Households with hard floors, rugs and pets want their floors vacuumed and wiped every day without doing it themselves. Our brand sells online and needs a robot vacuum and mop that works from our existing dock. Such robots come back because of a dry strip along the skirting, wet rugs and wound-up hair, so owners must be able to clear hair without tools. The robot has to map rooms in the dark, keep off stairs and yield to furniture. A new battery should need only a screwdriver.

This is a mid-priced product: cost counts in every piece, though less than a return. The maker moulds plastics and assembles on a line. Metal and electronic parts come from outside. Assembly is by hand with electric screwdrivers, so parts should go in by straight moves.

| Target | Value |
|---|---|
| Volume | 400,000 a year |
| Height | at most 115 mm |
| Gap in which it turns on the spot | at most 420 mm |
| Mass | at most 4.5 kg |
| Threshold crossed | 20 mm |
| Wiping | up to the skirting on one side |
| Rugs kept clear of wet cloth | 7 mm pile |
| Dust / water on board | at least 200 ml / 40 ml |
| Suction, full setting | at least 9 kPa |
| Electrical system | 14.4 V, 75 W at full power |
| Run time, everyday setting | 3 h |
| Person leaning on top | 150 N |
| Drop in its parcel | 0.8 m |
| Safety | IEC 60335-2-2, IEC 62133 |
| Dock contacts, at the tail | 20 V, 90 mm apart, 69 mm high |
| Dock water nozzle | on the centreline, 41 mm high |
| Dock suction mouth | 42 x 39 mm, 35° left of the tail, centre 54 mm high |

---

**A round body, and what has to fit in it**

The 420 mm turning gap settles the outline. A square front would get nearer to corners, but a square that turns in 420 mm is 420 / 1.41 = 297 mm wide. With the roller between the wheels, my wheel housings alone need 300 mm. So the body is round, of 175 mm radius, and two side brushes reach into the corners.

Mapping in the dark rules out a camera alone, so I buy a lidar. With its belt motor it is 39.5 mm high, and its cap adds 6 mm. Standing on the deck at 79.5 mm it would reach 125 mm, over the limit. I sink it into a bay, and the cap ends at 104 mm.

From front to back come caster, battery, roller, bin and fan. The air passes straight from the roller through the bin and its filter to the fan, then out through a foam silencer behind louvres at the left rear. The bin lifts out from above. The dock empties it through a side port and a duct to the outlet flap.

**The dry strip and the wet rug**

A dragged cloth is cheap but doesn't scrub, so I use two spinning pads of 132 mm. Fixed side by side, they reach 132 mm from the centreline. The body reaches 177 mm, which leaves 45 mm dry along the wall. Fixing one pad further out would leave a permanent gap in the middle. So the right drive swings 59° on a pin, with its spindle 54 mm away, and the pad then reaches 185 mm. The price is a 53 mm gap between the pads while it is out, so it belongs out only along edges.

A spring pulls the arm out and a cam pushes it back, so the pad can yield to a chair leg. The spring pulls up to 14 N on an 11 mm lever, and pad friction adds up to 120 N mm: about 270 N mm in all. The cam's pin goes round on the side away from the pivot, where its leverage is 8.4 / (17 + 8.4) = 0.33. It needs 0.09 N m, and the gearmotor is rated at 0.15.

For the rugs I could add a lift motor to each pad. Instead the mop motor runs backward. A one-way clutch then holds the spindle, and a cam with a 24 mm lead winds it up 9 mm in 135°. That costs a clutch with its holder, a cam, a clip and a cross pin for each pad, but no motor and no wiring. Mopping at 3.3 N, with a friction of 0.8 at a mean radius of 46 mm, takes 0.12 N m against 0.15 rated.

**Driving over a 20 mm threshold**

The belly is 11 mm above the floor and the roller guard 4 mm. The roller housing floats up, but its guard's rear edge rises by only 2 mm, so a sill can still lift the body by 20 - 4 - 2 = 14 mm. Fixed wheels would hang in the air. Each wheel sits on an arm that drops 28 mm. Its spring pulls 12.5 N on a 38.5 mm lever, and the tyre is 58 mm from the pivot: 8 N on the floor. At full drop the spring is 16 mm shorter and its lever only 24 mm, so much less remains. That is the weak point of this suspension. The load left on the tyres with the body 14 mm up has to be worked out before release; if they would slip, the spring needs a lower rate and more preload.

The caster carries a cone that rises to 20.4 mm, so it meets the edge first. The bumper's side strips hang at 17.3 mm, but the cone has lifted the nose about 6 mm before they arrive. A 0.33 kg block of sintered steel, just behind the caster's stem, keeps it down when the pads are up and the tank is full.

A tyre loaded with 10 N slips at about 8 N, or 0.28 N m at 35 mm radius. The drive gives 0.2 N m rated and 0.6 peak, so in a short push the floor's grip sets the limit. A boss of the arm carries both wheel bearings into the dished wheel. If someone leans right over one wheel, its tyre carries about 160 N and the inner bearing takes 160 x 9.9 / 7 = 226 N.

**One gear train, four times**

Wheels and mops both want about 55:1, with motors of 4,400 and 9,900 rpm for 80 and 180 rpm. I give them the same three cluster gears and motor pinion, so one set of moulds serves four drives. PA6 and acetal alternate along the train. The roller has its own 6.4:1 train for 1,200 rpm and each side brush a 30:1 train for 180 rpm.

**Materials and moulds**

At this volume nearly everything is injection moulded. Walls are mostly 2 to 2.5 mm. Draft is generally 0.6°, or 1° on walls under 30 mm high. The chassis is PC-ABS V0, because its well surrounds the battery and its bosses carry the main board. So is the bottom cover, at a higher price: plain ABS under the cells would feed a fire. Skin and air ducts are mostly ABS. Gear cases are PA6 with 30% glass, which holds the shaft distances. The bin is clear PC, so the owner sees the dust, and the tank is PP with a welded lid. Axles and the caster's stem are cold-headed steel, mop spindles stainless steel. Gaskets are die cut from foam.

Fan, lidar, pump, battery, motors, bearings and sensors are bought. The pack is eight cells: 14.4 V x 5.2 Ah = 75 Wh.

**Leads, assembly and service**

The main board lies flat over the battery with its sockets along the edges. Leads run past the bin well and round the wheel housings, with slack where arms, roller and right mop move. Water tubes stay behind the bin.

Wheel, mop, brush and roller drives are built as modules and go down into the chassis. Ducts, fan, tank and board follow, then rear cover, top shell, lidar and bumper. Battery, bottom covers, roller, brushes and pads go in from below. Only the roller has to be swung in; all else takes straight moves. To change the battery, the owner pulls off the side brushes and removes the six screws of the bottom cover.

The roller guard unlatches by hand and the roller swings out by its far end. The caster pulls out too. So do the side brushes: a screw in each hub would call for a screwdriver, so the shaft ends in two fingers that catch 0.2 mm under the hub. Each presses with about 12 N, and on the 30° slope of the catches the two give way at a pull of about 20 N.

**Check against the brief**

- Height: met, 104 mm against 115.
- Turning gap: met with the right pad in, 374 mm against 420. Apart from the side brushes, whose bristles bend, the widest points are the tucked pads, 187 mm from the middle of the axle.
- Mass: estimated at 4.0 kg, to be weighed.
- Threshold: to be tested. The cone leads the nose up 20 mm, but behind the wheels the raised pads, 9 mm up, must ride over a narrow sill. The belly, still on the sill as they reach it, holds the body 9 mm up, so they meet it 20 - 9 - 9 = 2 mm too low. If they catch, their square rims need a ramp, and the wheels enough grip to pull them up it.
- Skirting: met on the right, 185 mm against the body's 177.
- Rugs: to be tested. The lift is 9 mm. Spindle play of 0.2 mm over a 13 mm guide lets the pad's edge sag 1 mm, and play in the right arm's pivot up to 0.9 mm more, which leaves 7.1 mm there for a 7 mm pile. If the cloth touches, spindle guide and pivot must fit more closely.
- Dust: met, about 40 x 118 x 49 mm = 230 ml in front of the filter, against 200.
- Water: met, about 1,420 mm² x 32 mm = 45 ml up to the level probe against 40, of which some 40 ml lie above the outlet. It is a small tank and relies on refills.
- Suction: the fan is rated at 11 kPa; what remains at the floor is to be tested. Trimmed to 39 W so that all drives fit in 75 W, it would make only 11 x (39 / 55)^(2/3) = 8.7 kPa, so at the full setting the controller keeps the pads raised and still. That leaves 51 W for fan and electronics, and 9 kPa takes 55 x (9 / 11)^1.5 = 41 W. The other 10 W must do for the electronics; their 5 V supply can give 3 A, or 15 W, so their draw must be measured.
- Power: the 14.4 V is met. The ratings of fan, roller, wheels, mops and side brushes add up to 91 W, so the controller trims the fan to stay within 75 W. To be tested.
- Run time: missed on the ratings. 75 Wh / 3 h = 25 W for everything, and at 75 W the charge lasts one hour. Without the fan the drives are rated at 91 - 55 = 36 W, already too much, so the everyday setting runs the 55 W fan well below full and slows roller and pads too. How far, and whether the pack needs cells of more capacity, has to be worked out from the measured draw.
- Leaning: ribs under the deck stand on the wheel housings; to be tested, also on the turret, which loads the floor of the lidar bay instead.
- Parcel drop: at 50 g the 0.41 kg battery pulls 200 N on six screws, 34 N each. To be tested.
- Safety: the pack has its own protection, and the cover below it is PC-ABS V0 like the chassis. To be tested.
- Dock: met. Contacts are 91 mm apart at 69.4 mm and 24 mm wide, the water port is at 41 mm, and the outlet is 42.4 x 39.4 mm at 54 mm, 35° left of the tail. A charger takes the 20 V.
- Hair without tools: met for roller, caster and side brushes. The pull that frees the brushes is to be tested.
- Stairs and furniture: six cliff sensors look down and the front bumper yields by 3.5 mm; to be tested.
- New battery: met, with a screwdriver and six screws.
- Cost at 400,000 a year: not costed.

**Hungry drives**

The speeds of the everyday setting, and larger cells if it needs them, are still open, and the model that follows doesn't have them. The run time holds up its release until the measured draw allows 3 h.

design.py (build123d, millimetres) builds the pieces and their assembly, and ends with product, the parts list, where each made piece names the folder of its shop programs. Its other words: bodies: what moves as one, the first standing still; joins: how the copies of a body hold; joints: a tree, each at 0 in the pose drawn; stops: copies that meet at the end of a range; couples: gears, screws, belts and cables; followers: pushed along until they touch; rolls: how it runs on the floor; springs: their two ends; cables: drawn only; order: each copy with the way it comes from, and how far; show: about six seconds of the product at work; along: threaded on before the wire is fixed; bends: pressed aside as the other moves; limbs: a latch, tab or flap that bends as part of its piece; yearly: how many are made in a year; spec: the ratings, loads, sizes and flows of such a product; drives: what moves each axis; tools: tool points with their payload. Part 1 of 5:

FILE: design.py
"""Robot vacuum and mop with a lidar turret, two lifting mops and a right mop that swings out to the wall. Forward is +y."""

import math
from functools import cache

from build123d import *


WALL = 2.5
DRAFT, SHORT_DRAFT, SHORT_WALL = 0.6, 1, 30  # walls under 30 high take the larger draft
SIDES = (-1, 1)  # left, right: copies are numbered in this order
SCREW, PILOT, CLEAR, BOSS = 2.9, 2.3, 3.2, 6.6  # ST2.9 thread-forming screw, ISO 7049
SMALL_SCREW, SMALL_PILOT, SMALL_CLEAR, SMALL_BOSS = 2.2, 1.7, 2.4, 5.2  # ST2.2

# Skin
BODY_R, SKIRT_Z, DECK_Z, DECK_TOP = 175, 20, 77, 79.5
SKIRT_R = 174.4
LID_Z, LID_TOP, LID_FRONT_R, LID_HOLE = 80, 82, 165, 89
SHOULDER_Y = -10.5  # where the shell ends behind the bumper
SEAM, REAR_BEVEL = 57, (1, 6)  # the rear cover reaches this far to each side of the tail; the bevel along its lower edge
BUMPER_R, BUMPER_Y, BUMPER_END, BUMPER_LIP_R, BUMPER_Z, BUMPER_TRAVEL = 176, 2, -4.5, 162.5, 19.8, 3.5
BUMPER_BOSS_R, BUMPER_BOSS_PITCH, BUMPER_PEG_R, BUMPER_PEG_ANGLE, VANE_X = 171.4, 20, 162.2, 14, 60
KEEPER_ANGLES, KEEPER_SPAN, NOSE_Z = (152, 28), 60, 21.4  # a strip under each side of the bumper; the nose between them clears a threshold of 20
BAND_OUT, BAND_TOP, BAND_SPAN = 1.4, 62, 40  # the raised band on each flank of the bumper
FRONT_WINDOW = (96, 24, 60)  # width, height, centre z
WALL_EYE = (36, 45)  # y, z
TURRET_Y, TURRET_R, TURRET_TOP, TURRET_FOOT_Z, TURRET_RING_R = 65, 41, 104, 75, 30.5
SLIT_Z, SLIT_H, SLIT_SPAN, SLIT_ANGLES = 86.5, 7, 102, (90, 210, 330)
KEYS = [(-19, 126), (0, 126), (19, 126)]
STRIP_W, STRIP_H, STRIP_Z, STRIP_T = 120, 18, 69.4, 1.2
CONTACT_W, CONTACT_H, CONTACT_T, CONTACT_LEG, CONTACT_TAB, CONTACT_BEND, CONTACT_ANGLE = 24, 8, 0.4, 7, 8, 0.8, 15
REFILL_W, REFILL_H, REFILL_Z, REFILL_BACK = 66, 16, 41, -167
OUTLET_ANGLE, OUTLET_W, OUTLET_H, OUTLET_Z = 235, 42, 39, 54
FLAP_R, FLAP_Z, FLAP_T = 169.5, 71.6, 2
VENT_ANGLE, VENT_W, VENT_H, VENT_Z, VENT_PITCH, VENT_COUNT = 220.5, 27, 2, 36.8, 3.7, 10

# Chassis and what stands on it
FLOOR_Z, FLOOR_TOP, FLOOR_FRONT_R, FLOOR_REAR_R, BOSS_TOP = 20, 22.5, 169, 171.6, 29
BELLY_Z, BELLY_R, BELLY_BOSS_Z, SPRUE_AT = 11, 157.5, 15.4, (0, -10)
BELLY_SCREWS = [(s * x, y) for x, y in ((45, -13), (85, 92), (42, 124)) for s in SIDES]
BAY_Z, BAY_R, BAY_Y, BAY_SCREWS = 18.2, 168, -31, [(-158, -42), (-60, -152), (-25, -97), (20, -137), (55, -71), (132, -48), (138, -84)]
SHELL_JOINT_Z = 46
SHELL_SCREWS = [(s * x, y) for x, y in ((149, -50), (96, 86), (60, 138)) for s in SIDES] + [(101, -130), (-125, -74.5), (-27, -152)]
REAR_SCREWS, REAR_PEGS = [(-43, -158.5), (79, -144)], [(-139.5, -90), (139.5, -90)]
REAR_HOLE, REAR_SLOT = 3.7, 4.7  # in the rear cover's lugs; the slot's length lies across the robot
MAGNETS = [(s * x, y) for x, y in ((114, 96), (140, -70)) for s in SIDES]
RIB_T = 1.8
BEAMS = [((s * x0, y0), (s * x1, y1)) for x0, y0, x1, y1 in ((102.5, -30, 102.5, 36), (70.5, 69, 104, 69), (25, 132, 56, 132)) for s in SIDES]  # carry the floor past the wheel and roller openings
FLOOR_RIBS = [((s * x0, y0), (s * x1, y1)) for x0, y0, x1, y1 in ((102.5, 36, 102.5, 69), (28, 107.5, 28, 132)) for s in SIDES] + [((63.5, -26), (102.5, -26)), ((-84, -26), (-102.5, -26)),
    ((141, -37), (141, -62)), ((141, -50), (163, -50)), ((63.5, -40), (141, -40)), ((46, -66), (157, -66)), ((27, -76), (152, -76)), ((29, -76), (29, -140)), ((74, -118), (74, -153)), ((74, -122), (119, -122)), ((110, -40), (110, -76)),
    ((-117, -72), (-117, -123)), ((-117, -92), (-143, -92)), ((-106, -35), (-166, -35)), ((-16, -78), (-16, -168)), ((-16, -110), (-84, -110)), ((-16, -128), (-83, -128)), ((-16, -145), (-72, -145)), ((-48, -78), (-48, -162))]
DECK_RIBS = [((s * x0, y0), (s * x1, y1)) for x0, y0, x1, y1 in ((45, 50, 150, 50), (63, -30, 168, -30), (100, -30, 100, 122), (45, 110, 113, 110)) for s in SIDES] + [
    ((-40, -61), (-40, -103)), ((-40, -128.5), (-40, -164)), ((-84, -78), (-20, -78)), ((56, -114), (126, -114))]
BATTERY, BATTERY_Y, BATTERY_ROOF = (137, 38, 38), 86.7, 52.9  # eight 18650 cells, 4S2P, with their tabs, wrap and protection board
BOARD_Z, BOARD_T = 59, 1.6
BOARD_SCREWS = [(-54, 74), (54, 74), (-54, 100), (54, 100)]
BOARD_OUTLINE = [(-80, 44), (80, 44), (80, 110), (52, 110), (52, 142), (-52, 142), (-52, 110), (-80, 110)]
SOCKETS = {  # side-entry, at the main board's edge: x, y, the way the mouth faces
    "battery": (80, 99, 0), "switch": (80, 72, 0), "right side": (80, 84, 0), "right wheel": (80, 59, 0),
    "speaker": (-80, 101, 180), "carpet": (-80, 90, 180), "left side": (-80, 77, 180), "left wheel": (-80, 62, 180), "left mop": (-80, 50, 180),
    "roller": (-34, 44, 270), "lidar": (-21, 44, 270), "level": (9, 44, 270), "dock": (21, 44, 270), "fan": (36, 44, 270), "pump": (48.5, 44, 270), "right mop": (56, 44, 270), "swing": (67, 44, 270),
    "left brush": (-52, 119, 180), "right brush": (52, 119, 0), "left front": (-40, 142, 90), "keys": (-20.4, 142, 90), "front eye": (0, 142, 90), "right front": (40, 142, 90),
}
KEY_BOARD, KEY_BOARD_Z, KEY_SCREW_X, KEY_SOCKET_X = (70, 16), 75.9, 31, -10
DOCK_BOARD, DOCK_BOARD_Y, DOCK_SCREW_X, DOCK_SOCKET_X, DOCK_PAD = (56, 13), -165, 24, -5, (17, -3.5)
BALLAST, BALLAST_Y, BALLAST_Z, BALLAST_XS = (118, 22, 19), 120, 35, (-52, -32, 32, 52)  # keeps the caster down with the mops raised and the tank full
CLIFFS = [(-39, 147, 15), (39, 147, -15), (-157.5, 8, 90), (157.5, 8, 90), (-143, -74, 117), (158.5, -36, 77)]  # x, y, turn; the last looks down just ahead of the swung-out pad
CLIFF = (18, 8)
CARPET_AT, SPEAKER_AT, SWITCH_AT = (-81, 79), (-129.5, -53.5), (70, 58)
FRONT_EYE_SCREWS, FRONT_EYE_Z = [(-12, 149), (12, 149)], 52
WALL_EYE_SCREW, WALL_EYE_Z = (157, 26), 40
BUMP_SWITCH_Y = 149
LEAF_POST, LEAF_Z, LEAF_T, LEAF_W, LEAF_L, LEAF_OUT, LEAF_FOOT, LEAF_BEND, LEAF_ROOT, LEAF_KINK = (0, 163.5), 47, 0.4, 9, 86, 5.4, (10, 4.5), 1.6, 8, 2
NOZZLES = [(-52, -72), (87, -130)]
BIN_X, BIN_Y0, BIN_Y1, BIN_TOP, WELL_GAP, WELL_JOINT_Z = 61, -58, -4, 76, 1.5, 42
INLET_W, INLET_Z = 54, 28
FILTER_W, FILTER_Z0, FILTER_Z1, FILTER_T, FILTER_FRAME = 80, 34, 70, 8, 3
LATCH_W, LATCH_Z, LATCH_OUT, BIN_LID_Z = 12, 69, 0.8, 77
PORT_Y0, PORT_Y1, PORT_Z, PORT_TOP, PORT_LAP = -51.5, -23.5, 24.5, 52, 1.5
BIN_SWITCH, BIN_SWITCH_AT, BIN_MAGNET_X = (4, 8), (-67.5, -13), -58.5
GASKET_T, GASKET_W, SQUEEZED = 2, 3.5, 1.4
SPIGOT_D = 3  # for silicone tube 2 x 4
FAN_AT, FAN_D, FAN_H, FAN_DECK, FAN_EAR_R, FAN_EARS, FAN_OUTLET = (6, -109), 62, 30, 36, 38.5, (15, 140, 238), 195
DUCT_SCREWS, DUCT_RAMP, DUCT_KNEE = [(-110, -46), (-120.5, -84), (-82.2, -119)], 146, (151, 163)  # the floor and the roof climb to the flap from these radii
EXHAUST_WALL, EXHAUST_TOP, EXHAUST_Z, EXHAUST_STEP, EXHAUST_SCREW, SILENCER = 1.6, 76.9, 34.2, (-68, -84, -117.3), (-128, -98), (27.4, 36, 4)
EXHAUST_NOTCHES = [(-34, 6, 4.6), (-48, 4, 2.2)]  # x, width, depth: the left water tube and the left mop's lead cross the duct
TANK_CORNERS, TANK_TOP, TANK_SCREWS = [(-10, -145), (-10, -164), (32, -162), (70, -148), (70, -124), (44, -124), (27, -145)], 60, [(-15.5, -156), (57, -118.5)]
PUMP_AT, PUMP_EAR, TANK_WALL, TANK_OUTLET = (52, -138), 10.5, 1.6, (-137, 29)
OVERFLOW_AT, OVERFLOW_D, OVERFLOW_TOP, PROBE_AT, PROBE_D, FULL_Z, SHEAR = (11, -154), 6, 58.4, (22, -154), 5, 56.5, 0.3
LIDAR_FLOOR, LIDAR_MOTOR_Y, LIDAR_SOCKET_Y = 70.5, 22, 38.5
TURRET_SCREWS = [(-28, 15), (28, 15), (-36, 104), (36, 104)]
CASTER_Y, CASTER_D, CASTER_TRAIL, CASTER_ROLLER_D, CASTER_ROLLER_W, CASTER_ROOF, SKID = 136, 44, 7.5, 20, 13, 32, (6, 4)
CASTER_BOSS_TOP, FINGER_L, FINGER_SPAN, BARB = 43, 10, 100, 0.35

# Gear cases: z = 0 is the inner face of the motor plate, and the motor stands on the -z side
CASE_T, CASE_H, CASE_WALL, PIN_D, PIN_L, BACKLASH, SHIFT = 2.4, 11, 2, 2, 14, 0.1, 0.3
STAGES = [(0.8, 36, 12), (0.6, 41, 13), (0.5, 38, 14), (0.5, 30, 14)]  # module, wheel, pinion, from the output to the motor: 55 to 1
BRUSH_STAGES = [(0.5, 56, 10), (0.5, 54, 10)]  # 30 to 1
ROLLER_STAGES = [(0.8, 32, 12), (0.8, 36, 15)]  # 6.4 to 1
MOTOR_D, MOTOR_L, MOTOR_HOLES, MOTOR_THREAD, MOTOR_SEAT = 24.4, 30.8, 17, 3.5, 2  # 370 frame
B686, B688, B6702, B6801 = (6, 13, 5), (8, 16, 5), (15, 21, 4), (12, 21, 5)
TIGHT = 0.08  # bearings and knurled shafts in moulded seats; shoulders shut each bearing in
EYE_R, EYE_HOLE, EYE_T = 2.6, 1.6, 2  # the lugs that tension springs hook into

# Drive wheels
TRACK, WHEEL_Y, WHEEL_D, WHEEL_W, RIM_D = 240, 8, 70, 20, 60
WHEEL_CASE_X, WHEEL_CHAIN = 133.4, (-15, 0, 25, 65)
ARM_PIVOT, ARM_BORE, ARM_DROP, ARM_PEG, PEG_D = (58, -7), 4.2, 28, (54, 31.5), 4.4
ARM_EYE, HOUSING_EYE, SPRING_LINE = (46.5, 31.5), (-30, 31.5), 4.5
HOUSING, HOUSING_IN, HOUSING_OUT = (-39, 68.5, -12.5, 38.5), -25.9, 14.6
HOUSING_LUGS = [(-40.2, 22), (69.7, 22), (-40.2, -4)]
HOUSING_FEET, GUSSET_H, GUSSET_T, HOUSING_PROPS = [(114, 84.5), (155, -18), (155, 50)], 13, 2, (120, 144.5)
ARM_STOP_ANGLE, WHEEL_SWITCH_ANGLE, SWITCH_TRAVEL, SWITCH_PEGS = 108, 170, 1, [(6.4, -3.25), (6.4, 3.25)]
AXLE_D, AXLE_END_D, AXLE_STEPS = 6, 5, (-22.6, -13.2, -0.8, 9)

# Mops
PAD_D, PAD_T, PAD_HOLE, PLATE_D = 132, 5, 35, 118
TAPE_D, TAPE_HOLE, TAPE_T, TAPE_SEAT = 114, 100, 0.8, 0.6
MOP_PIVOT, MOP_ARM, MOP_OUT, MOP_SWING = (96.3, -48.5), 54, 295, 59
MOP_CASE_Z, MOP_CHAIN, LEFT_MOP_TURN = 40.4, (-10, 15, 55, 100), -44
LEFT_MOP_SCREWS = [(-66, -70.5), (-36, -88), (-29, -137)]
MOP_LIFT, MOP_LEAD, LIFT_PIN_Z, SPINDLE_D, SPINDLE_Z, SOCKET_D, SOCKET_TOP, SPINDLE_TOP, STEM_AF = 9, 24, 50, 6, 9.5, 11.5, 18.5, 67, 7
SOCKET_MOUTH_R, SOCKET_LEAD_IN = 4.4, 1
MOP_SPRING_TOP, MOP_SINK, RAMP_KNEE, RAMP_R, LIFT_CAM_Z, NECK_D, NECK_AF = 33.8, 1.5, 45, (7.6, 10), (43.1, 47.1), 10, 8.6
CLUTCH, HOLDER_TOP, TOWER_TOP, TOWER_R, KEY_W, KEY_ANGLES = (10, 8), 64.5, 64, (10.6, 12.9), 5, (60, 180, 300)
CAM_DISTANCE, CAM_ANGLE, CAM_PIN_D, SWING_BORE, BRACKET_Z, GEARMOTOR_Z, BRACKET_POST = 17, 154, 5, 5.1, 43, 42, (70.5, -19)
SWING_EYE_R, SWING_EYE_ANGLE, BRACKET_EYE = 12, 77, (74.5, -9)

# Roller and side brushes
ROLLER_Y, ROLLER_Z, ROLLER_D, CORE_D, ROLLER_X0, ROLLER_X1, ROLLER_TWIST, ROLLER_PHASE = 30, 20, 40, 20, -73.5, 84, 84, 60
HOOD_X0, HOOD_X1, HOOD_R, HOOD_Z, MOUTH_Y = -77, 87, 21.5, 12, 5.5
FLOAT_PIVOT, FLOAT_DROP, FLOAT_ANGLE, SADDLE_X = (-12, 27), 1.5, 7, (-83.5, 93.5)
ROLLER_CHAIN, ROLLER_EARS, COMB_OFFSETS, COMB_L, COMB_PITCH, COMB_H, COMB_TIP_R, HOOK_X = (76, 76), [(1, 41), (55, 36)], (7, 15), 132, 6, 7, 19, (-69, 78)
GUARD_Z, RAMP_XS, DOG, DOG_PLAY, DOG_STRAIGHT, DOG_TAPER, ROLLER_TILT = 4, (-50, 5, 60), 8, 0.6, 3, 2, 11
BRUSH_AT, BRUSH_TURN, BRUSH_R, BRUSH_CHAIN, BRUSH_CASE_Z = (105, 109), 152, 80, (0, 0), 38
BRUSH_EARS, BRUSH_HUB_Z, TUFT_ANGLES = [(-22.5, 0), (14, -23), (38, 18.5)], (4, 10.5), (0, 120, 240)


# ---------------------------------------------------------------- sketches and features


def polar(r, angle, about=(0, 0)):
    return (about[0] + r * math.cos(math.radians(angle)), about[1] + r * math.sin(math.radians(angle)))


def turn(point, angle, about=(0, 0)):
    return polar(math.dist(point, about), bearing(about, point) + angle, about)


def bearing(a, b):
    return math.degrees(math.atan2(b[1] - a[1], b[0] - a[0]))


def rect(x0, x1, y0, y1, r=0):
    with BuildSketch() as s, Locations(((x0 + x1) / 2, (y0 + y1) / 2)):
        RectangleRounded(abs(x1 - x0), abs(y1 - y0), r) if r else Rectangle(abs(x1 - x0), abs(y1 - y0))
    return s.sketch


def panel(w, h, at=(0, 0), r=0):
    return rect(at[0] - w / 2, at[0] + w / 2, at[1] - h / 2, at[1] + h / 2, r)


def disc(d, *places):
    with BuildSketch() as s, Locations(*(places or [(0, 0)])):
        Circle(d / 2)
    return s.sketch


def oblong(length, width, at):
    with BuildSketch() as s, Locations(at):
        SlotOverall(length, width)
    return s.sketch


def hexagon(across_flats):
    with BuildSketch() as s:
        RegularPolygon(across_flats / 2, 6, major_radius=False)
    return s.sketch


def outline(corners, r=0, grow=0):
    """A polygon; r rounds every corner, and a corner (x, y, r) has a radius of its own."""
    with BuildSketch() as s:
        Polygon(*[c[:2] for c in corners], align=None)
        if grow:
            offset(amount=grow, kind=Kind.INTERSECTION)
        for c in corners:
            if radius := c[2] if len(c) > 2 else r:
                fillet(s.vertices().sort_by_distance(c[:2])[0], radius)
    return s.sketch


def wrap(circles, grow=0):
    """The outline of a band stretched round circles (x, y, r)."""
    circles = [(x, y, r + grow) for x, y, r in circles]
    here, angle, arcs = max(circles, key=lambda c: c[0] + c[2]), 0, []
    while angle < 360:
        ahead = [((bearing(here, c) - math.degrees(math.acos((here[2] - c[2]) / span)) - angle) % 360, -span, c) for c in circles if (span := math.dist(here[:2], c[:2])) > abs(here[2] - c[2])]
        step, _, following = min((round(a, 9) % 360, far, c) for a, far, c in ahead)
        arcs.append([here, angle, angle + step])
        here, angle = following, angle + step
    if arcs[-1][0] == arcs[0][0]:
        arcs[0][1] = arcs.pop()[1] - 360
    with BuildSketch() as s:
        with BuildLine():
            for (c, a0, a1), (following, _, _) in zip(arcs, arcs[1:] + arcs[:1]):
                if a1 - a0 > 1e-6:
                    ThreePointArc(*[polar(c[2], a, c) for a in (a0, (a0 + a1) / 2, a1)])
                Line(polar(c[2], a1, c), polar(following[2], a1, following))
        make_face()
    return s.sketch


def sector(r0, r1, a0, a1, about=(0, 0)):
    with BuildSketch() as s:
        with BuildLine():
            for r in (r0, r1):
                ThreePointArc(*[polar(r, a, about) for a in (a0, (a0 + a1) / 2, a1)])
            for a in (a0, a1):
                Line(polar(r0, a, about), polar(r1, a, about))
        make_face()
    return s.sketch


def arc_slot(r, width, a0, a1, about=(0, 0)):
    with BuildSketch() as s:
        with BuildLine(mode=Mode.PRIVATE) as path:
            CenterArc(about, r, a0, a1 - a0)
        SlotArc(path.edge(), width)
    return s.sketch


def placed(sketch, at=(0, 0), angle=0):
    return sketch.moved(Location((*at, 0), (0, 0, angle)))


@cache
def teeth(module, count, shift):
    """Involute teeth of 20 degrees, the first on +x."""
    pitch, pressure = module * count / 2, math.radians(20)
    base, tip, root = pitch * math.cos(pressure), pitch + module * (1 + shift), pitch - module * (1.25 - shift)
    involute = lambda a: math.tan(a) - a
    thickness = module * (math.pi / 2 + 2 * shift * math.tan(pressure)) - BACKLASH / 2
    half = lambda r: math.degrees(thickness / (2 * pitch) + involute(pressure) - involute(math.acos(min(base / r, 1))))
    foot = base if base > root + 0.1 * module else root
    arc = lambda *points: Edge.make_three_point_arc(*[polar(*p) for p in points])
    tooth = [arc(*[(r, way * half(r)) for r in (foot, (foot + tip) / 2, tip)]) for way in SIDES]
    tooth += [arc((tip, -half(tip)), (tip, 0), (tip, half(tip))), arc((root, half(foot)), (root, 180 / count), (root, 360 / count - half(foot)))]
    if foot > root:
        tooth += [Edge.make_line(polar(root, way * half(foot)), polar(foot, way * half(foot))) for way in SIDES]
    return Sketch([Face(Wire([edge.rotate(Axis.Z, 360 * k / count) for k in range(count) for edge in tooth]))])


def usual_draft(height):
    return SHORT_DRAFT if abs(height) < SHORT_WALL else DRAFT


def prisms(sketch, z0, z1, draft=None, on=Plane.XY):
    """The sketch at z0, drawn toward z1 and narrowing by the draft."""
    solids, draft = [], usual_draft(z1 - z0) if draft is None else draft
    for face in sketch.faces():
        solid = Solid.extrude(face, (0, 0, z1 - z0))
        if draft:
            walls = [f for f in solid.faces() if abs(f.normal_at().Z) < 0.01]
            solid = solid.draft(walls, Plane.XY if z1 > z0 else -Plane.XY, draft)
        solids.append(solid.moved(on.offset(z0).location))
    return solids


def pad(sketch, z0, z1, draft=None, on=Plane.XY, mode=Mode.ADD):
    add(prisms(sketch, z0, z1, draft, on), mode=mode)


def plate(sketch, z0, z1, on=Plane.XY):
    pad(sketch, z0, z1, 0, on)


def pocket(sketch, z0, z1, draft=None, on=Plane.XY):
    pad(sketch, z0, z1, draft, on, Mode.SUBTRACT)


def pierce(sketch, z0, z1, on=Plane.XY):
    pad(sketch, z0, z1, 0, on, Mode.SUBTRACT)


def spun(profile, a0=0, a1=360, on=Plane.XY):
    """A profile of (r, z) or (r, z, fillet) revolved about the plane's z."""
    face = outline(profile).face().moved(Plane.XZ.location)
    return Solid.revolve(face, a1 - a0, Axis.Z).moved(on.location * Rot(0, 0, a0))


def turned(profile, places=((0, 0),), mode=Mode.ADD, on=Plane.XY):
    solid = spun(profile)
    add([solid.moved(on.location * Pos(*p)) for p in places], mode=mode)


def bored(profile, places=((0, 0),), on=Plane.XY):
    turned(profile, places, Mode.SUBTRACT, on)


def pilots(places, mouth, bottom, d=PILOT, on=Plane.XY, draft=0):
    """Holes with a lead-in, for thread-forming screws and pins; d holds half way down."""
    way, taper = math.copysign(0.3, bottom - mouth), abs(bottom - mouth) / 2 * math.tan(math.radians(draft))
    bored([(0, mouth), (d / 2 + taper + 0.3, mouth), (d / 2 + taper, mouth + way), (d / 2 - taper, bottom), (0, bottom)], places, on)


def posts(places, foot, top, d=BOSS, deep=8.2):
    """Screw bosses on a wall whose upper face is at foot; tall ones are cored from below."""
    pad(disc(d + 2 * (top - foot) * math.tan(math.radians(usual_draft(top - foot))), *places), foot, top)
    pilots(places, top, max(top - deep, foot - 1.1), draft=SHORT_DRAFT)
    if top - foot > 12:
        pocket(disc(3.8, *places), foot - WALL, top - deep - 1.8)


def facing(angle, about=(0, 0)):
    """An upright plane through about, whose z points outward at that angle and whose y points up."""
    return Plane((*about, 0), x_dir=(*polar(1, angle + 90), 0), z_dir=(*polar(1, angle), 0))


def mirrored(part, about=Plane.YZ):
    with BuildPart() as other:
        add(part.mirror(about))
    return other.part


TAIL, NOSE = facing(270), facing(90)


# ---------------------------------------------------------------- skin


def shell_r(z):
    return SKIRT_R + (BODY_R - SKIRT_R) * (z - SKIRT_Z) / (DECK_TOP - SKIRT_Z)


def shell_ring(inner, outer, z0, z1, a0=200, a1=340):
    """A layer of the rear wall, between two depths under its outer face."""
    return spun([(shell_r(z0) - inner, z0), (shell_r(z0) - outer, z0), (shell_r(z1) - outer, z1), (shell_r(z1) - inner, z1)], a0, a1)


def bumper_ring(inner, outer, z0, z1):
    r = lambda z: BUMPER_R - (z - BUMPER_Z) * math.tan(math.radians(DRAFT))
    return spun([(r(z0) - inner, z0), (r(z0) - outer, z0), (r(z1) - outer, z1), (r(z1) - inner, z1)], 60, 120, Plane((0, BUMPER_Y, 0)))


def make_lid():
    with BuildPart() as lid:
        with BuildSketch(Plane.XY.offset(LID_Z)) as top:
            Circle(BODY_R)
            split(bisect_by=Plane.XZ.offset(-SHOULDER_Y))
            Circle(LID_FRONT_R)
            fillet(top.vertices().filter_by(lambda v: abs(v.X) > LID_FRONT_R + 5), 4)
            fillet(top.vertices().filter_by(lambda v: abs(v.Y - SHOULDER_Y) < 0.01 and abs(v.X) < LID_FRONT_R), 2)
        extrude(amount=LID_TOP - LID_Z)
        fillet(lid.faces().sort_by(Axis.Z)[-1].edges(), 1.4)
        plate(sector(BODY_R - 3, BODY_R - 0.3, 186, 354), DECK_TOP, LID_Z)
        hole = LID_HOLE / 2
        bored([(0, LID_Z), (hole, LID_Z), (hole, LID_Z + 0.8), (hole + 2, LID_TOP), (0, LID_TOP)], [(0, TURRET_Y)])
        bored([(0, LID_TOP - 0.3), (4, LID_TOP - 0.3), (5.5, LID_TOP), (0, LID_TOP)], KEYS)  # touch keys
        plate(disc(9, *MAGNETS) - disc(6, *MAGNETS), LID_Z - 2, LID_Z)  # magnet seats
    return lid.part


def lidar_bay(grow=0):
    return wrap([(0, TURRET_Y, 46), *[(x, y, 8) for x, y in TURRET_SCREWS]], grow)


def bin_plan(grow=0):
    return rect(-BIN_X - grow, BIN_X + grow, BIN_Y0 - grow, BIN_Y1 + grow, 3 + grow)


def latch_room(grow=0):
    """Where the well makes way for the latches of the bin's lid."""
    return Sketch() + [panel(3 + 2 * grow, LATCH_W + 7.2 + 2 * grow, (s * (BIN_X + 1.4), (BIN_Y0 + BIN_Y1) / 2)) for s in SIDES]


def inner_wall(reach):
    """Stands behind the bumper, and closes the gap at each of its ends."""
    return Sketch() + [sector(163.6, 166.2, *span) for span in ((-6, 6), (30, reach), (180 - reach, 150), (174, 186))]


def ribs(lines):
    return Sketch() + [placed(rect(0, math.dist(a, b), -RIB_T / 2, RIB_T / 2), a, bearing(a, b)) for a, b in lines]


def grille_slots():
    return Sketch() + [rect(x - 4.6, x + 4.6, BIN_Y0 - 5, BIN_Y0) for x in range(-36, 37, 12)]


def port_notch():
    return rect(-BIN_X - 5, -BIN_X, PORT_Y0, PORT_Y1)


LIDAR_SCREWS = [polar(38.2, a, (0, TURRET_Y)) for a in (90, 210, 330)]
KEY_SCREWS = [(s * KEY_SCREW_X, KEYS[1][1]) for s in SIDES]
FLAP_PEGS = [turn((FLAP_R, s * (OUTLET_W / 2 + 2)), OUTLET_ANGLE) for s in SIDES]


def make_top_shell():
    """The deck under the lid with the two side walls."""
    ledge = DECK_Z - WALL
    with BuildPart() as shell:
        front = rect(-200, 200, SHOULDER_Y, 200)
        plate((disc(2 * (BODY_R - WALL - 0.2)) - front) + disc(2 * (BUMPER_LIP_R - 3)), DECK_Z, DECK_TOP)
        plate(sector(BUMPER_LIP_R - 5.5, 167, -3.5, 183.5), ledge, DECK_Z)  # the bumper's lip slides on this ledge
        wall = [(SKIRT_R - 1.8, SKIRT_Z), (SKIRT_R, SKIRT_Z, 1), (shell_r(DECK_Z + 1), DECK_Z + 1), (BODY_R - 0.4, DECK_TOP), (BODY_R - 5, DECK_TOP), (BODY_R - 5, DECK_Z), (BODY_R - 3, DECK_Z)]
        add([side_wall(wall, s) for s in SIDES])
        pad(inner_wall(62), DECK_Z, SHELL_JOINT_Z + 0.3)
        plate(ribs(DECK_RIBS), DECK_Z - 3, DECK_Z)
        for x in HOUSING_PROPS:  # a load on the lid goes straight into the wheel housings
            roof = WHEEL_D / 2 + HOUSING[3] - (x - WHEEL_CASE_X - HOUSING_IN) * math.tan(math.radians(DRAFT))
            pad(ribs([((s * x, WHEEL_Y - 22), (s * x, WHEEL_Y + 52)) for s in SIDES]), DECK_Z, roof + 0.05)
        plate(sector(FAN_D / 2, FAN_D / 2 + RIB_T, FAN_OUTLET - 26, FAN_OUTLET + 26, FAN_AT), FAN_TOP + 0.1, DECK_Z)  # shuts the exhaust duct over the fan
        # bin well
        pad(bin_plan(WELL_GAP + 2), DECK_Z, WELL_JOINT_Z + 0.1)
        pad(latch_room(1.6), DECK_Z, LATCH_Z - 5.5)
        pocket(bin_plan(WELL_GAP), DECK_TOP, WELL_JOINT_Z)
        pocket(bin_plan(WELL_GAP + 0.9), DECK_TOP, DECK_TOP - 2, 35)  # leads the gaskets in
        pocket(latch_room(), DECK_TOP, LATCH_Z - 3.8)
        pocket(grille_slots(), WELL_JOINT_Z, FILTER_Z1)
        pocket(port_notch(), WELL_JOINT_Z, PORT_TOP)
        for at, z in FLOAT_STOPS:
            pad(panel(7, 2.4, at) + panel(2.4, 9, at), DECK_Z, z)
        # lidar bay
        pad(lidar_bay(2), DECK_Z, LIDAR_FLOOR - WALL)
        pocket(lidar_bay(), DECK_TOP, LIDAR_FLOOR)
        pad(disc(SMALL_BOSS, *TURRET_SCREWS, *LIDAR_SCREWS), LIDAR_FLOOR, TURRET_FOOT_Z)
        pilots(TURRET_SCREWS + LIDAR_SCREWS, TURRET_FOOT_Z, LIDAR_FLOOR - 1.1, SMALL_PILOT)
        pierce(wrap([(0, LIDAR_MOTOR_Y + 1, 13), (0, LIDAR_SOCKET_Y - 2, 7.5)]), LIDAR_FLOOR - WALL, LIDAR_FLOOR)  # passes the lidar's motor, socket and lead
        # key board bay
        plate(panel(KEY_BOARD[0] + 5, KEY_BOARD[1] + 5, KEYS[1], 4), KEY_BOARD_Z - 1.5, DECK_Z)
        pad(disc(SMALL_BOSS, *KEY_SCREWS), KEY_BOARD_Z - 1.5, KEY_BOARD_Z - 6)
        pocket(panel(KEY_BOARD[0] + 1, KEY_BOARD[1] + 1, KEYS[1], 2), DECK_TOP, KEY_BOARD_Z)
        pierce(panel(53, KEY_BOARD[1] - 1, KEYS[1], 1), KEY_BOARD_Z - 1.5, KEY_BOARD_Z)
        pilots(KEY_SCREWS, KEY_BOARD_Z, KEY_BOARD_Z - 6, SMALL_PILOT)
        # screw wells
        pad(disc(10.8, *SHELL_SCREWS), DECK_Z, SHELL_JOINT_Z)
        pocket(disc(7.4, *SHELL_SCREWS), DECK_TOP, SHELL_JOINT_Z + 2)
        pierce(disc(CLEAR, *SHELL_SCREWS), SHELL_JOINT_Z, SHELL_JOINT_Z + 2)
        # magnet seats, main switch, pegs
        plate(disc(12.6, *MAGNETS), DECK_Z - 2.6, DECK_Z)
        pierce(disc(9.5, *MAGNETS), LID_Z - 2.1, DECK_TOP)
        pierce(disc(6, *MAGNETS), LID_Z - 4, LID_Z - 2)
        pierce(panel(16, 8, SWITCH_AT), DECK_Z, DECK_TOP)
        pad(disc(3.6, *REAR_PEGS), DECK_Z, DECK_Z - 4.5, 2)
        pad(disc(2, *FLAP_PEGS), DECK_Z, FLAP_Z + 1.3)
    return shell.part


def side_wall(profile, side):
    gap = math.degrees(math.asin(-SHOULDER_Y / BODY_R))
    a0, a1 = SEAM - 89.8, -gap
    plan = sector(150, 190, a0, a1) if side > 0 else sector(150, 190, 180 - a1, 180 - a0)
    return spun(profile) & prisms(plan, DECK_TOP, SKIRT_Z, 0.5)[0]


def strip_face(grow=0):
    return panel(STRIP_W + 2 * grow, STRIP_H + 2 * grow, (0, STRIP_Z), 2 + grow)


def rear_opening(angle, w, h, z, r=0):
    """An opening on the left of the rear wall, drawn along the pull of its mould: it measures w by h where it meets the wall."""
    (x0, y0), (x1, y1) = [turn((math.sqrt(radius**2 - w**2 / 4), s * w / 2), angle) for s, radius in zip(SIDES, (BODY_R, BODY_R - WALL))]
    start = y1 - 6
    a, b = [(y - start) * math.tan(math.radians(SHORT_DRAFT)) for y in (y0, y1)]
    return prisms(outline([(x0 - a, z - h / 2 - a), (x1 + b, z - h / 2 - b), (x1 + b, z + h / 2 + b), (x0 - a, z + h / 2 + a)], r), -start, -y0 - 6, SHORT_DRAFT, TAIL)[0]


def rear_openings():
    vents = [rear_opening(VENT_ANGLE, VENT_W, VENT_H, VENT_Z + k * VENT_PITCH) for k in range(VENT_COUNT)]
    return [rear_opening(OUTLET_ANGLE, OUTLET_W + 0.4, OUTLET_H + 0.4, OUTLET_Z, 2.6), *vents]


def peg_holes():
    """The top shell's left peg locates the rear cover; the right one holds it fore and aft only, in a slot."""
    left, right = REAR_PEGS
    return disc(REAR_HOLE, left), oblong(REAR_SLOT, REAR_HOLE, right)


def ear(at, hole, z0, z1):
    """A flat lug that reaches forward from the rear wall."""
    tab = wrap([(*at, 4.2), (at[0], at[1] - 25, 4.6)]) & disc(2 * (BODY_R - 1.6))
    taper = [(at[1] + dy, z + s * dy * math.tan(math.radians(DRAFT))) for dy, z, s in ((-30, z0, 1), (6, z0, 1), (6, z1, -1), (-30, z1, -1))]
    return prisms(tab - hole, z0 - 1, z1 + 1, 0)[0] & prisms(outline(taper), -200, 200, 0, Plane.YZ)[0]


def make_rear_cover():
    crease = SKIRT_Z + REAR_BEVEL[1]
    with BuildPart() as cover:
        add(spun([(SKIRT_R - WALL, SKIRT_Z), (SKIRT_R - REAR_BEVEL[0], SKIRT_Z + 0.05), (shell_r(crease), crease), (shell_r(DECK_TOP - 0.1), DECK_TOP - 0.1, 0.6), (BODY_R - WALL, DECK_TOP)], 270 - SEAM, 270 + SEAM))
        # seat and window of the black strip
        add(shell_ring(STRIP_T, -1, 55, DECK_TOP + 1) & prisms(strip_face(0.3), BODY_R + 1, 155, DRAFT, TAIL)[0], mode=Mode.SUBTRACT)
        pocket(panel(STRIP_W - 5, STRIP_H - 5, (0, STRIP_Z), 1), BODY_R + 1, 155, DRAFT, TAIL)
        # refill recess: two bays that take the dock's locators, and the water port between them
        add(prisms(panel(REFILL_W + 4, REFILL_H + 2, (0, REFILL_Z), 7), BODY_R, -REFILL_BACK, 1, TAIL)[0] - shell_ring(1, -5, 25, 55))
        add(shell_ring(1.6, -1, 25, 55) & prisms(panel(REFILL_W + 1, REFILL_H + 1, (0, REFILL_Z), 6), BODY_R + 1, 165, 3, TAIL)[0], mode=Mode.SUBTRACT)
        for s in SIDES:
            pocket(panel(22, REFILL_H - 1.6, (s * 21.3, REFILL_Z), 5), BODY_R, -REFILL_BACK + 1.8, 6, TAIL)
        pocket(panel(16, REFILL_H - 1.6, (0, REFILL_Z), 5), BODY_R, -REFILL_BACK + 2.5, 6, TAIL)
        pierce(disc(7, (0, REFILL_Z)), -REFILL_BACK, BODY_R, TAIL)
        add(rear_openings(), mode=Mode.SUBTRACT)
        # dock board posts and fixing lugs
        for s in SIDES:
            bridge = panel(SMALL_BOSS + 1, STRIP_H - 3, (s * DOCK_SCREW_X, STRIP_Z))
            add(shell_ring(WALL + 0.8, STRIP_T, 55, DECK_TOP) & prisms(bridge, 160, BODY_R, 0, TAIL)[0])
        places = [(s * DOCK_SCREW_X, STRIP_Z) for s in SIDES]
        pad(disc(SMALL_BOSS, *places), 170.6, -DOCK_BOARD_Y, on=TAIL)
        pilots(places, -DOCK_BOARD_Y, 170.4, SMALL_PILOT, TAIL)
        for at in REAR_SCREWS:
            add(ear(at, disc(REAR_HOLE, at), BOSS_TOP, BOSS_TOP + WALL))
        for at, hole in zip(REAR_PEGS, peg_holes()):
            add(ear(at, hole, DECK_Z - WALL - 0.25, DECK_Z - 0.25))
    return cover.part


CONTACT_R = shell_r(STRIP_Z) + 0.2


def make_rear_strip():
    """Tinted, clear to infrared: the docking receivers look through it."""
    with BuildPart() as strip:
        add(shell_ring(STRIP_T - 0.05, -0.1, 55, DECK_TOP + 1) & prisms(strip_face(), 155, BODY_R + 1, 0, TAIL)[0])
        for s in SIDES:
            on = facing(270 + s * CONTACT_ANGLE)
            land = CONTACT_H - 2 * CONTACT_T - CONTACT_BEND
            pad(panel(CONTACT_W - 1, land - CONTACT_BEND, (0, STRIP_Z)), CONTACT_R - 1.1, CONTACT_R, 20, on)
            x, y = polar(CONTACT_R - 1, 270 + s * CONTACT_ANGLE)
            plate(outline([(x + k * CONTACT_TAB / 2, y + k * s * CONTACT_TAB / 2 * math.tan(math.radians(CONTACT_ANGLE)) + depth) for k, depth in ((-1, 0), (1, 0), (1, 2), (-1, 2))]), STRIP_Z - land / 2, STRIP_Z + land / 2)
            pierce(Sketch() + [panel(CONTACT_TAB + 3, 1.4, (x, STRIP_Z + k * (land / 2 + 0.7))) for k in SIDES], 155, BODY_R + 1, TAIL)
    return strip.part


def make_contact():
    """Bonded on a land of the strip; the two tabs locate it, and the lead is soldered to one of them."""
    half, r = CONTACT_H / 2, CONTACT_BEND + CONTACT_T
    with BuildPart() as contact:
        plate(panel(CONTACT_W, CONTACT_H, r=1) - [panel(CONTACT_TAB + 2, 2 * r, (0, s * half)) for s in SIDES], 0, CONTACT_T)
        outer = outline([(-half, -CONTACT_LEG), (half, -CONTACT_LEG), (half, CONTACT_T, r), (-half, CONTACT_T, r)])
        inner = outline([(CONTACT_T - half, -CONTACT_LEG), (half - CONTACT_T, -CONTACT_LEG), (half - CONTACT_T, 0, CONTACT_BEND), (CONTACT_T - half, 0, CONTACT_BEND)])
        plate(outer - inner, -CONTACT_TAB / 2, CONTACT_TAB / 2, Plane.YZ)
    return contact.part


def make_outlet_flap():
    """Hangs from its pins at the origin; the dock's suction swings it out."""
    low, half = OUTLET_Z - OUTLET_H / 2 + 0.5 - FLAP_Z, OUTLET_W / 2 - 0.5
    with BuildPart() as flap:
        plate(outline([(-half, 0), (-half, low, 3), (half, low, 3), (half, 0)]), -FLAP_T / 2, FLAP_T / 2)
        plate(disc(FLAP_T), -half - 3.5, half + 3.5, Plane.YZ)
        pad(rect(3 - half, half - 3, low + 3, -3, 8), FLAP_T / 2, FLAP_T / 2 + 2.2, 20)
        pocket(rect(4.6 - half, half - 4.6, low + 4.6, -4.6, 6.4), -FLAP_T / 2, FLAP_T / 2 + 0.2, 20)
    return flap.part


def slit(angle, outer):
    """One of the turret's three windows, out to that radius."""
    z0, z1, on = SLIT_Z - SLIT_H / 2, SLIT_Z + SLIT_H / 2, Plane.XY
    span = spun([(TURRET_R - 4, z0), (outer, z0), (outer, z1), (TURRET_R - 4, z1)], angle - SLIT_SPAN / 2, angle + SLIT_SPAN / 2, on)
    ends = [prisms(panel(6, SLIT_H, (0, SLIT_Z), 2.5), TURRET_R - 4, outer, 0, facing(angle + s * SLIT_SPAN / 2))[0] for s in SIDES]
    return span.fuse(*ends)


def make_turret_cap():
    r, top = TURRET_R, TURRET_TOP
    with BuildPart() as cap:
        plate(placed(lidar_bay(-0.4), (0, -TURRET_Y)), TURRET_FOOT_Z, TURRET_FOOT_Z + 2)
        turned([(0, TURRET_FOOT_Z + 2), (r + 3, TURRET_FOOT_Z + 2), (r + 2.9, LID_Z, 1), (r, LID_TOP - 0.4, 1), (r - 0.4, top, 4), (0, top)])
        bored([(0, TURRET_FOOT_Z), (r + 0.8, TURRET_FOOT_Z), (r + 0.7, LID_Z - 1.6), (r - 2.4, LID_Z + 0.2), (r - 2.8, top - WALL, 2), (0, top - WALL)])
        bored([(TURRET_RING_R + dr, top - deep) for dr, deep in ((-0.6, 0), (-0.3, 0.5), (0.3, 0.5), (0.6, 0))])
        add([slit(a, r + 2) for a in SLIT_ANGLES], mode=Mode.SUBTRACT)
        pierce(disc(SMALL_CLEAR, *[(x, y - TURRET_Y) for x, y in TURRET_SCREWS]), TURRET_FOOT_Z, TURRET_FOOT_Z + 2)
    return cap.part


BUMPER_BOSS_ANGLES = [a + k * BUMPER_BOSS_PITCH for a in KEEPER_ANGLES for k in (-1, 0, 1)]
BUMPER_SCREWS = [polar(BUMPER_BOSS_R, a, (0, BUMPER_Y)) for a in BUMPER_BOSS_ANGLES]
BUMPER_PEGS = [polar(BUMPER_PEG_R, a + s * BUMPER_PEG_ANGLE, (0, BUMPER_Y)) for a in KEEPER_ANGLES for s in SIDES]
NOSE_SPAN = (KEEPER_ANGLES[1] + KEEPER_SPAN / 2, KEEPER_ANGLES[0] - KEEPER_SPAN / 2)
VANE_Z = (27, 33)


def front_window_face(grow=0):
    w, h, z = FRONT_WINDOW
    return panel(w + 2 * grow, h + 2 * grow, (0, z), 6 + grow)


def front_window_sight():
    return prisms(front_window_face(-2.5), BUMPER_R + 4, 164, DRAFT, NOSE)[0]


def front_window_opening():
    seat = bumper_ring(STRIP_T, -3, 40, 76) & prisms(front_window_face(0.3), BUMPER_R + 4, 160, DRAFT, NOSE)[0]
    return seat.fuse(front_window_sight())


def wall_eye_opening():
    return prisms(panel(12, 6, WALL_EYE, 2.5), BUMPER_R + 2, 163, 1, facing(0))[0]


def behind_bumper():
    return prisms(outline([(BUMPER_END + 0.8, LID_TOP), (BUMPER_END, BUMPER_Z - 1), (-200, BUMPER_Z - 1), (-200, LID_TOP)]), -200, 200, 0, Plane.YZ)[0]


def make_bumper():
    r0, r1, top = BUMPER_R, BUMPER_R - (DECK_TOP - BUMPER_Z) * math.tan(math.radians(DRAFT)), DECK_TOP + 0.1
    with BuildPart() as bumper:
        turned([(r0 - WALL, BUMPER_Z), (r0, BUMPER_Z), (r1, top, 3), (BUMPER_LIP_R, top), (BUMPER_LIP_R, DECK_Z + 0.2), (r1 - WALL, DECK_Z + 0.2, 1)], [(0, BUMPER_Y)])
        band = [(r0 - 1, BUMPER_Z), (r0 + BAND_OUT, BUMPER_Z), (r0 + BAND_OUT - 0.4, BAND_TOP - 4, 6), (r0 - 1, BAND_TOP + 2)]
        add([spun(band, a0, a0 + BAND_SPAN + 5, Plane((0, BUMPER_Y, 0))) for a0 in (-5, 180 - BAND_SPAN)])
        add(behind_bumper(), mode=Mode.SUBTRACT)
        add([front_window_opening(), wall_eye_opening()], mode=Mode.SUBTRACT)
        pierce(sector(BUMPER_LIP_R, r0 + 1, *NOSE_SPAN, (0, BUMPER_Y)), BUMPER_Z, NOSE_Z)
        # screw bosses and the vanes of the two optical switches
        for at, a in zip(BUMPER_SCREWS, BUMPER_BOSS_ANGLES):
            pad(wrap([(*at, SMALL_BOSS / 2 - 0.3), (*polar(1.2, a, at), SMALL_BOSS / 2 - 0.1)]), BUMPER_Z + 7.4, BUMPER_Z)
        pilots(BUMPER_SCREWS, BUMPER_Z, BUMPER_Z + 6.1, SMALL_PILOT)
        for s in SIDES:
            pad(panel(1.8, VANE_Z[1] - VANE_Z[0], (s * VANE_X, sum(VANE_Z) / 2)), BUMPER_Y + math.sqrt((BUMPER_R - 1.6) ** 2 - VANE_X**2), BUMP_SWITCH_Y + 1.5, on=NOSE)
    return bumper.part


def make_bumper_strip():
    """Reaches under the chassis; its two pegs run in slots there and end the bumper's travel. The same on both sides."""
    with BuildPart() as strip:
        add(spun([(BUMPER_LIP_R - 2.5, BUMPER_Z - WALL), (BUMPER_R, BUMPER_Z - WALL, 1.6), (BUMPER_R, BUMPER_Z), (BUMPER_LIP_R - 2.5, BUMPER_Z)], -KEEPER_SPAN / 2, KEEPER_SPAN / 2))
        plate(disc(4, *[polar(BUMPER_PEG_R, s * BUMPER_PEG_ANGLE) for s in SIDES]), BUMPER_Z, FLOOR_TOP - 0.2)
        pierce(disc(SMALL_CLEAR, *[polar(BUMPER_BOSS_R, k * BUMPER_BOSS_PITCH) for k in (-1, 0, 1)]), 0, BUMPER_Z)
    return strip.part


def make_front_window():
    with BuildPart() as window:
        add(bumper_ring(STRIP_T - 0.05, -0.1, 40, 76) & prisms(front_window_face(), 160, BUMPER_R + 4, 0, NOSE)[0])
    return window.part


def make_mop_plate():
    r, z = PLATE_D / 2, PAD_T
    with BuildPart() as mop:
        turned([(0, z), (r, z), (r, z + 3.6, 1.2), (r - 3, z + 3.6), (r - 5, z + 2), (0, z + 2)])
        for ring in (22, 29, 36):
            turned([(ring - 1, z + 2), (ring + 1, z + 2), (ring + 0.5, z + 3.2), (ring - 0.5, z + 3.2)])
        pierce(Sketch() + [arc_slot(ring, w, a - 12, a + 12) for ring, w in ((46, 6), (25.5, 3.6)) for a in range(0, 360, 60)], z, z + 2)  # water runs through to the pad
        plate(disc(PAD_HOLE) - disc(PAD_HOLE - 3.6), z - 2.5, z)  # centres the pad
        pierce(disc(TAPE_D + 0.4) - disc(TAPE_HOLE - 0.4), z, z + TAPE_SEAT)
        turned([(0, z - 2), (7.5, z - 2), (7.3, SPINDLE_Z, 0.6), (0, SPINDLE_Z)])
        add(make_mop_stem(), mode=Mode.SUBTRACT)
    return mop.part


@cache
def make_mop_stem():  # 7 mm hexagon
    with BuildPart() as stem:
        plate(disc(11), PAD_T, PAD_T + 2)
        plate(hexagon(STEM_AF), PAD_T + 2, SPINDLE_Z + 5.5)
    return stem.part


def make_hook_tape():
    with BuildPart() as tape:
        plate(disc(TAPE_D) - disc(TAPE_HOLE), 0, TAPE_T)
    return tape.part

def make_mop_pad():
    """Microfibre with a loop backing."""
    with BuildPart() as cloth:
        plate(disc(PAD_D) - disc(PAD_HOLE + 0.5), 0, PAD_T)
    return cloth.part


# ---------------------------------------------------------------- gears and gear cases


def chain(stages, angles):
    """The axes of a train, from its output to its motor."""
    places = [(0, 0)]
    for (module, wheel, pinion), angle in zip(stages, angles):
        places.append(polar(module * (wheel + pinion) / 2, angle, places[-1]))
    return places


def meshed(frame, stages, places):
    """A location for each gear of a train, turned so that its teeth mesh."""
    angles = [0]
    for (_, wheel, pinion), a, b in zip(stages, places, places[1:]):
        angles.append(bearing(b, a) + 180 / pinion - (angles[-1] - bearing(a, b)) * wheel / pinion)
    return [frame.location * Pos(*p) * Rot(0, 0, a % 360) for p, a in zip(places, angles)]


def gear_room(stages, places, motor_r=11.8):
    return [(*p, module * (wheel / 2 + 1 - SHIFT) + 0.8) for (module, wheel, _), p in zip(stages, places)] + [(*places[-1], motor_r)]


def case_ears(room, angles):
    """Screw bosses on the case's wall, where it faces each angle."""
    furthest = lambda a: max(room, key=lambda c: c[2] + math.hypot(*c[:2]) * math.cos(math.radians(a - bearing((0, 0), c))))
    return [polar(furthest(a)[2] + CASE_WALL + 1.1, a, furthest(a)) for a in angles]


def motor_holes(places, pitch=MOTOR_HOLES):
    return [polar(pitch / 2, bearing(*places[-2:]) + 90 * s, places[-1]) for s in SIDES]


def case_outline(room, ears):
    return wrap(room, CASE_WALL) + disc(SMALL_BOSS, *ears)


def gear_case(room, ears, places, pitch=MOTOR_HOLES, boss=6.5):
    """The motor plate with its wall, the seats of the gear pins and the motor's holes."""
    plate(case_outline(room, ears), -CASE_T, 0)
    pad(case_outline(room, ears), 0, CASE_H)
    pocket(wrap(room), CASE_H, 0)
    pilots(ears, CASE_H, CASE_H - 7, SMALL_PILOT, draft=SHORT_DRAFT)
    pilots(places[1:-1], 0, (CASE_H - PIN_L) / 2, PIN_D + 0.05)
    pierce(disc(boss, places[-1]) + disc(3.2, *motor_holes(places, pitch)), -CASE_T, 0)
    pierce(disc(6, *motor_holes(places, pitch)), MOTOR_SEAT - CASE_T, 0)


def core_ears(ears):
    pocket(disc(2.4, *ears), -CASE_T, CASE_H - 8.6)


def case_cover(room, ears, places):
    plate(case_outline(room, ears), CASE_H, CASE_H + CASE_T)
    pilots(places[1:-1], CASE_H, (CASE_H + PIN_L) / 2 + 0.05, PIN_D + 0.05)
    pierce(disc(SMALL_CLEAR, *ears), CASE_H, CASE_H + CASE_T)


def web(stage, hub_r, z0, z1):
    """Cores a wheel out between hub and rim, leaving three spokes."""
    module, wheel, _ = stage
    ring = disc(module * (wheel - 2.5 - 2 * SHIFT) - 3) - disc(2 * hub_r)
    pierce(ring - [placed(rect(0, 30, -0.6, 0.6), angle=a) for a in (0, 120, 240)], z0, z1)


def cluster(wheel_stage, pinion_stage, wheel_z, pinion_z):
    """A wheel and a pinion in one, running on a 2 mm pin."""
    with BuildPart() as gear:
        plate(teeth(*wheel_stage[:2], -SHIFT), *wheel_z)
        plate(teeth(pinion_stage[0], pinion_stage[2], SHIFT), *pinion_z)
        plate(disc(4), 0.15, CASE_H - 0.15)
        free, way = (wheel_z[0], 1) if wheel_z < pinion_z else (wheel_z[1], -1)
        web(wheel_stage, 2.6, free, free + 2 * way)
        pierce(disc(PIN_D + 0.2), 0, CASE_H)
    return gear.part


NEAR_LAYER, FAR_LAYER = (0.6, 4.6), (5.2, 10.4)  # the two layers of teeth in a case


def make_first_cluster():
    return cluster(STAGES[3], STAGES[2], NEAR_LAYER, (NEAR_LAYER[1], FAR_LAYER[1]))


def make_second_cluster():
    return cluster(STAGES[2], STAGES[1], (FAR_LAYER[0], FAR_LAYER[0] + 4), (NEAR_LAYER[0], FAR_LAYER[0]))


def make_third_cluster():
    return cluster(STAGES[1], STAGES[0], NEAR_LAYER, (NEAR_LAYER[1], FAR_LAYER[1]))


def make_brush_cluster():
    return cluster(BRUSH_STAGES[1], BRUSH_STAGES[0], NEAR_LAYER, (NEAR_LAYER[1], FAR_LAYER[1]))


def make_roller_cluster():
    return cluster(ROLLER_STAGES[1], ROLLER_STAGES[0], (FAR_LAYER[0] + 0.6, FAR_LAYER[1] - 0.6), (NEAR_LAYER[0], FAR_LAYER[0] + 0.6))


def pinion(stage, z0, z1, shaft):
    """Pressed on the knurled end of the motor's shaft."""
    with BuildPart() as gear:
        plate(teeth(stage[0], stage[2], SHIFT) - disc(shaft - TIGHT), z0, z1)
    return gear.part


def make_motor_pinion():
    return pinion(STAGES[3], 0.4, 5, 2)


def make_brush_pinion():
    return pinion(BRUSH_STAGES[1], 0.4, 5, 2)


def make_roller_pinion():
    return pinion(ROLLER_STAGES[1], 5.5, 10.2, 2.3)


# ---------------------------------------------------------------- drive wheels

WHEEL_FRAME = {s: Plane((s * WHEEL_CASE_X, WHEEL_Y, WHEEL_D / 2), x_dir=(0, s, 0), z_dir=(s, 0, 0)) for s in SIDES}
WHEEL_AXES = chain(STAGES, WHEEL_CHAIN)
WHEEL_ROOM = gear_room(STAGES, WHEEL_AXES)
WHEEL_EARS = case_ears(WHEEL_ROOM, (180, 55, -70))
WHEEL_MIDDLE = TRACK / 2 - WHEEL_CASE_X
WHEEL_BEARINGS = (-13, -6)
ARM_R = WHEEL_ROOM[0][2] + CASE_WALL
SWITCH_TIP = polar(MOTOR_D / 2 - SWITCH_TRAVEL, WHEEL_SWITCH_ANGLE, turn(WHEEL_AXES[-1], ARM_DROP, ARM_PIVOT))
HEAD_SEAT = 1.2


def spring_eye(at, root):
    return wrap([(*at, EYE_R), (*root, EYE_R)]) - disc(EYE_HOLE, at)


def arm_horn():
    return wrap([(*ARM_PEG, 3.4), (ARM_PEG[0] - 3, 21, 5), (ARM_PEG[0] + 2, 20, 3)])


def arm_eye():
    return spring_eye(ARM_EYE, (ARM_PEG[0], ARM_PEG[1] - 2.5))


@cache
def make_right_wheel_arm():
    """Gear case and swinging arm in one."""
    with BuildPart() as arm:
        gear_case(WHEEL_ROOM, WHEEL_EARS, WHEEL_AXES)
        plate(disc(8.4, ARM_PIVOT), -CASE_T, 0)
        pad(disc(8.4, ARM_PIVOT), 0, CASE_H)
        pad(disc(8.4, ARM_PIVOT), -CASE_T, HOUSING_IN + 0.3)
        pierce(disc(ARM_BORE, ARM_PIVOT), HOUSING_IN, CASE_H)
        plate(arm_horn() - wrap(WHEEL_ROOM, 1), -CASE_T, 0)
        pad(disc(PEG_D, ARM_PEG), 0, CASE_H + CASE_T)  # ends the drop
        plate(arm_eye() & arm_horn(), 0, SPRING_LINE)
        plate(arm_eye(), SPRING_LINE - EYE_T / 2, SPRING_LINE + EYE_T / 2)
        pad(disc(17.4), -CASE_T, WHEEL_BEARINGS[0])
        pilots([(0, 0)], WHEEL_BEARINGS[0], WHEEL_BEARINGS[0] + 5, B686[1] - TIGHT)  # seats of two 686 bearings
        pilots([(0, 0)], 0, WHEEL_BEARINGS[1], B686[1] - TIGHT)
        pierce(disc(11), WHEEL_BEARINGS[0], 0)
        core_ears(WHEEL_EARS)
    return arm.part


def make_left_wheel_arm():
    return mirrored(make_right_wheel_arm())


@cache
def make_right_arm_cover():
    with BuildPart() as cover:
        case_cover(WHEEL_ROOM, WHEEL_EARS, WHEEL_AXES)
        plate(disc(8.4, ARM_PIVOT), CASE_H, HOUSING_OUT - 0.3)
        pierce(disc(ARM_BORE, ARM_PIVOT), CASE_H, HOUSING_OUT)
        pierce(disc(SMALL_BOSS + 0.6, *WHEEL_EARS), CASE_H + CASE_T - HEAD_SEAT, HOUSING_OUT)
    return cover.part


def make_left_arm_cover():
    return mirrored(make_right_arm_cover())


def make_wheel_gear():
    with BuildPart() as gear:
        plate(teeth(*STAGES[0][:2], -SHIFT), *FAR_LAYER)
        pad(disc(8.4), FAR_LAYER[0], AXLE_STEPS[2])
        web(STAGES[0], 4.6, FAR_LAYER[1], FAR_LAYER[1] - 3)
        pilots([(0, 0)], AXLE_STEPS[2], FAR_LAYER[1], AXLE_END_D - TIGHT)
    return gear.part


AXLE_PROFILE = [(0, AXLE_STEPS[0]), (AXLE_END_D / 2 - 0.4, AXLE_STEPS[0]), (AXLE_END_D / 2, AXLE_STEPS[0] + 0.6), (AXLE_END_D / 2, AXLE_STEPS[1] - 0.2), (AXLE_D / 2, AXLE_STEPS[1] + 0.2),
                (AXLE_D / 2, AXLE_STEPS[2] - 0.2), (AXLE_END_D / 2, AXLE_STEPS[2] + 0.2), (AXLE_END_D / 2, AXLE_STEPS[3] - 0.6), (AXLE_END_D / 2 - 0.4, AXLE_STEPS[3]), (0, AXLE_STEPS[3])]


def make_axle():
    """Both ends are knurled."""
    with BuildPart() as axle:
        turned(AXLE_PROFILE)
    return axle.part


@cache
def make_wheel_hub():
    """Dished toward the arm, whose bearing boss reaches into it."""
    back, front, r = WHEEL_MIDDLE - WHEEL_W / 2, WHEEL_MIDDLE + WHEEL_W / 2, RIM_D / 2
    with BuildPart() as hub:
        turned([(0, back), (r, back), (r - 0.2, front), (r - 2.1, front), (r - 2.3, back + WALL), (0, back + WALL)])
        turned([(0, back + WALL), (5.4, back + WALL), (5.3, AXLE_STEPS[1] - 1), (4.1, AXLE_STEPS[1] - 1), (4.1, AXLE_STEPS[1]), (0, AXLE_STEPS[1])])
        pad(Sketch() + [placed(rect(4, r - 1, -0.8, 0.8), angle=a) for a in range(0, 360, 60)], back + WALL, back + 8)
        pilots([(0, 0)], AXLE_STEPS[1], back, AXLE_END_D - TIGHT)
        pocket(disc(AXLE_END_D + 0.6), back, back + WALL)
    return hub.part


def make_tyre():
    back, front, r, lugs = WHEEL_MIDDLE - WHEEL_W / 2, WHEEL_MIDDLE + WHEEL_W / 2, WHEEL_D / 2, 18
    with BuildPart() as tyre:
        turned([(RIM_D / 2, back), (r - 0.1, back, 1.2), (r, WHEEL_MIDDLE), (r - 0.1, front, 1.2), (RIM_D / 2 - 0.2, front)])
        for side, first in ((back, 0), (front, 180 / lugs)):
            pocket(Sketch() + [placed(rect(r - 1.8, r + 1, -1.7, 1.7), angle=first + 360 * k / lugs) for k in range(lugs)], side, WHEEL_MIDDLE, 1)
    return tyre.part


def housing_outline():
    u0, u1, v0, v1 = HOUSING
    return outline([(u0, v0), (u1, v0), (u1, v1, 12), (u0, v1, 10)]) + disc(SMALL_BOSS, *HOUSING_LUGS)
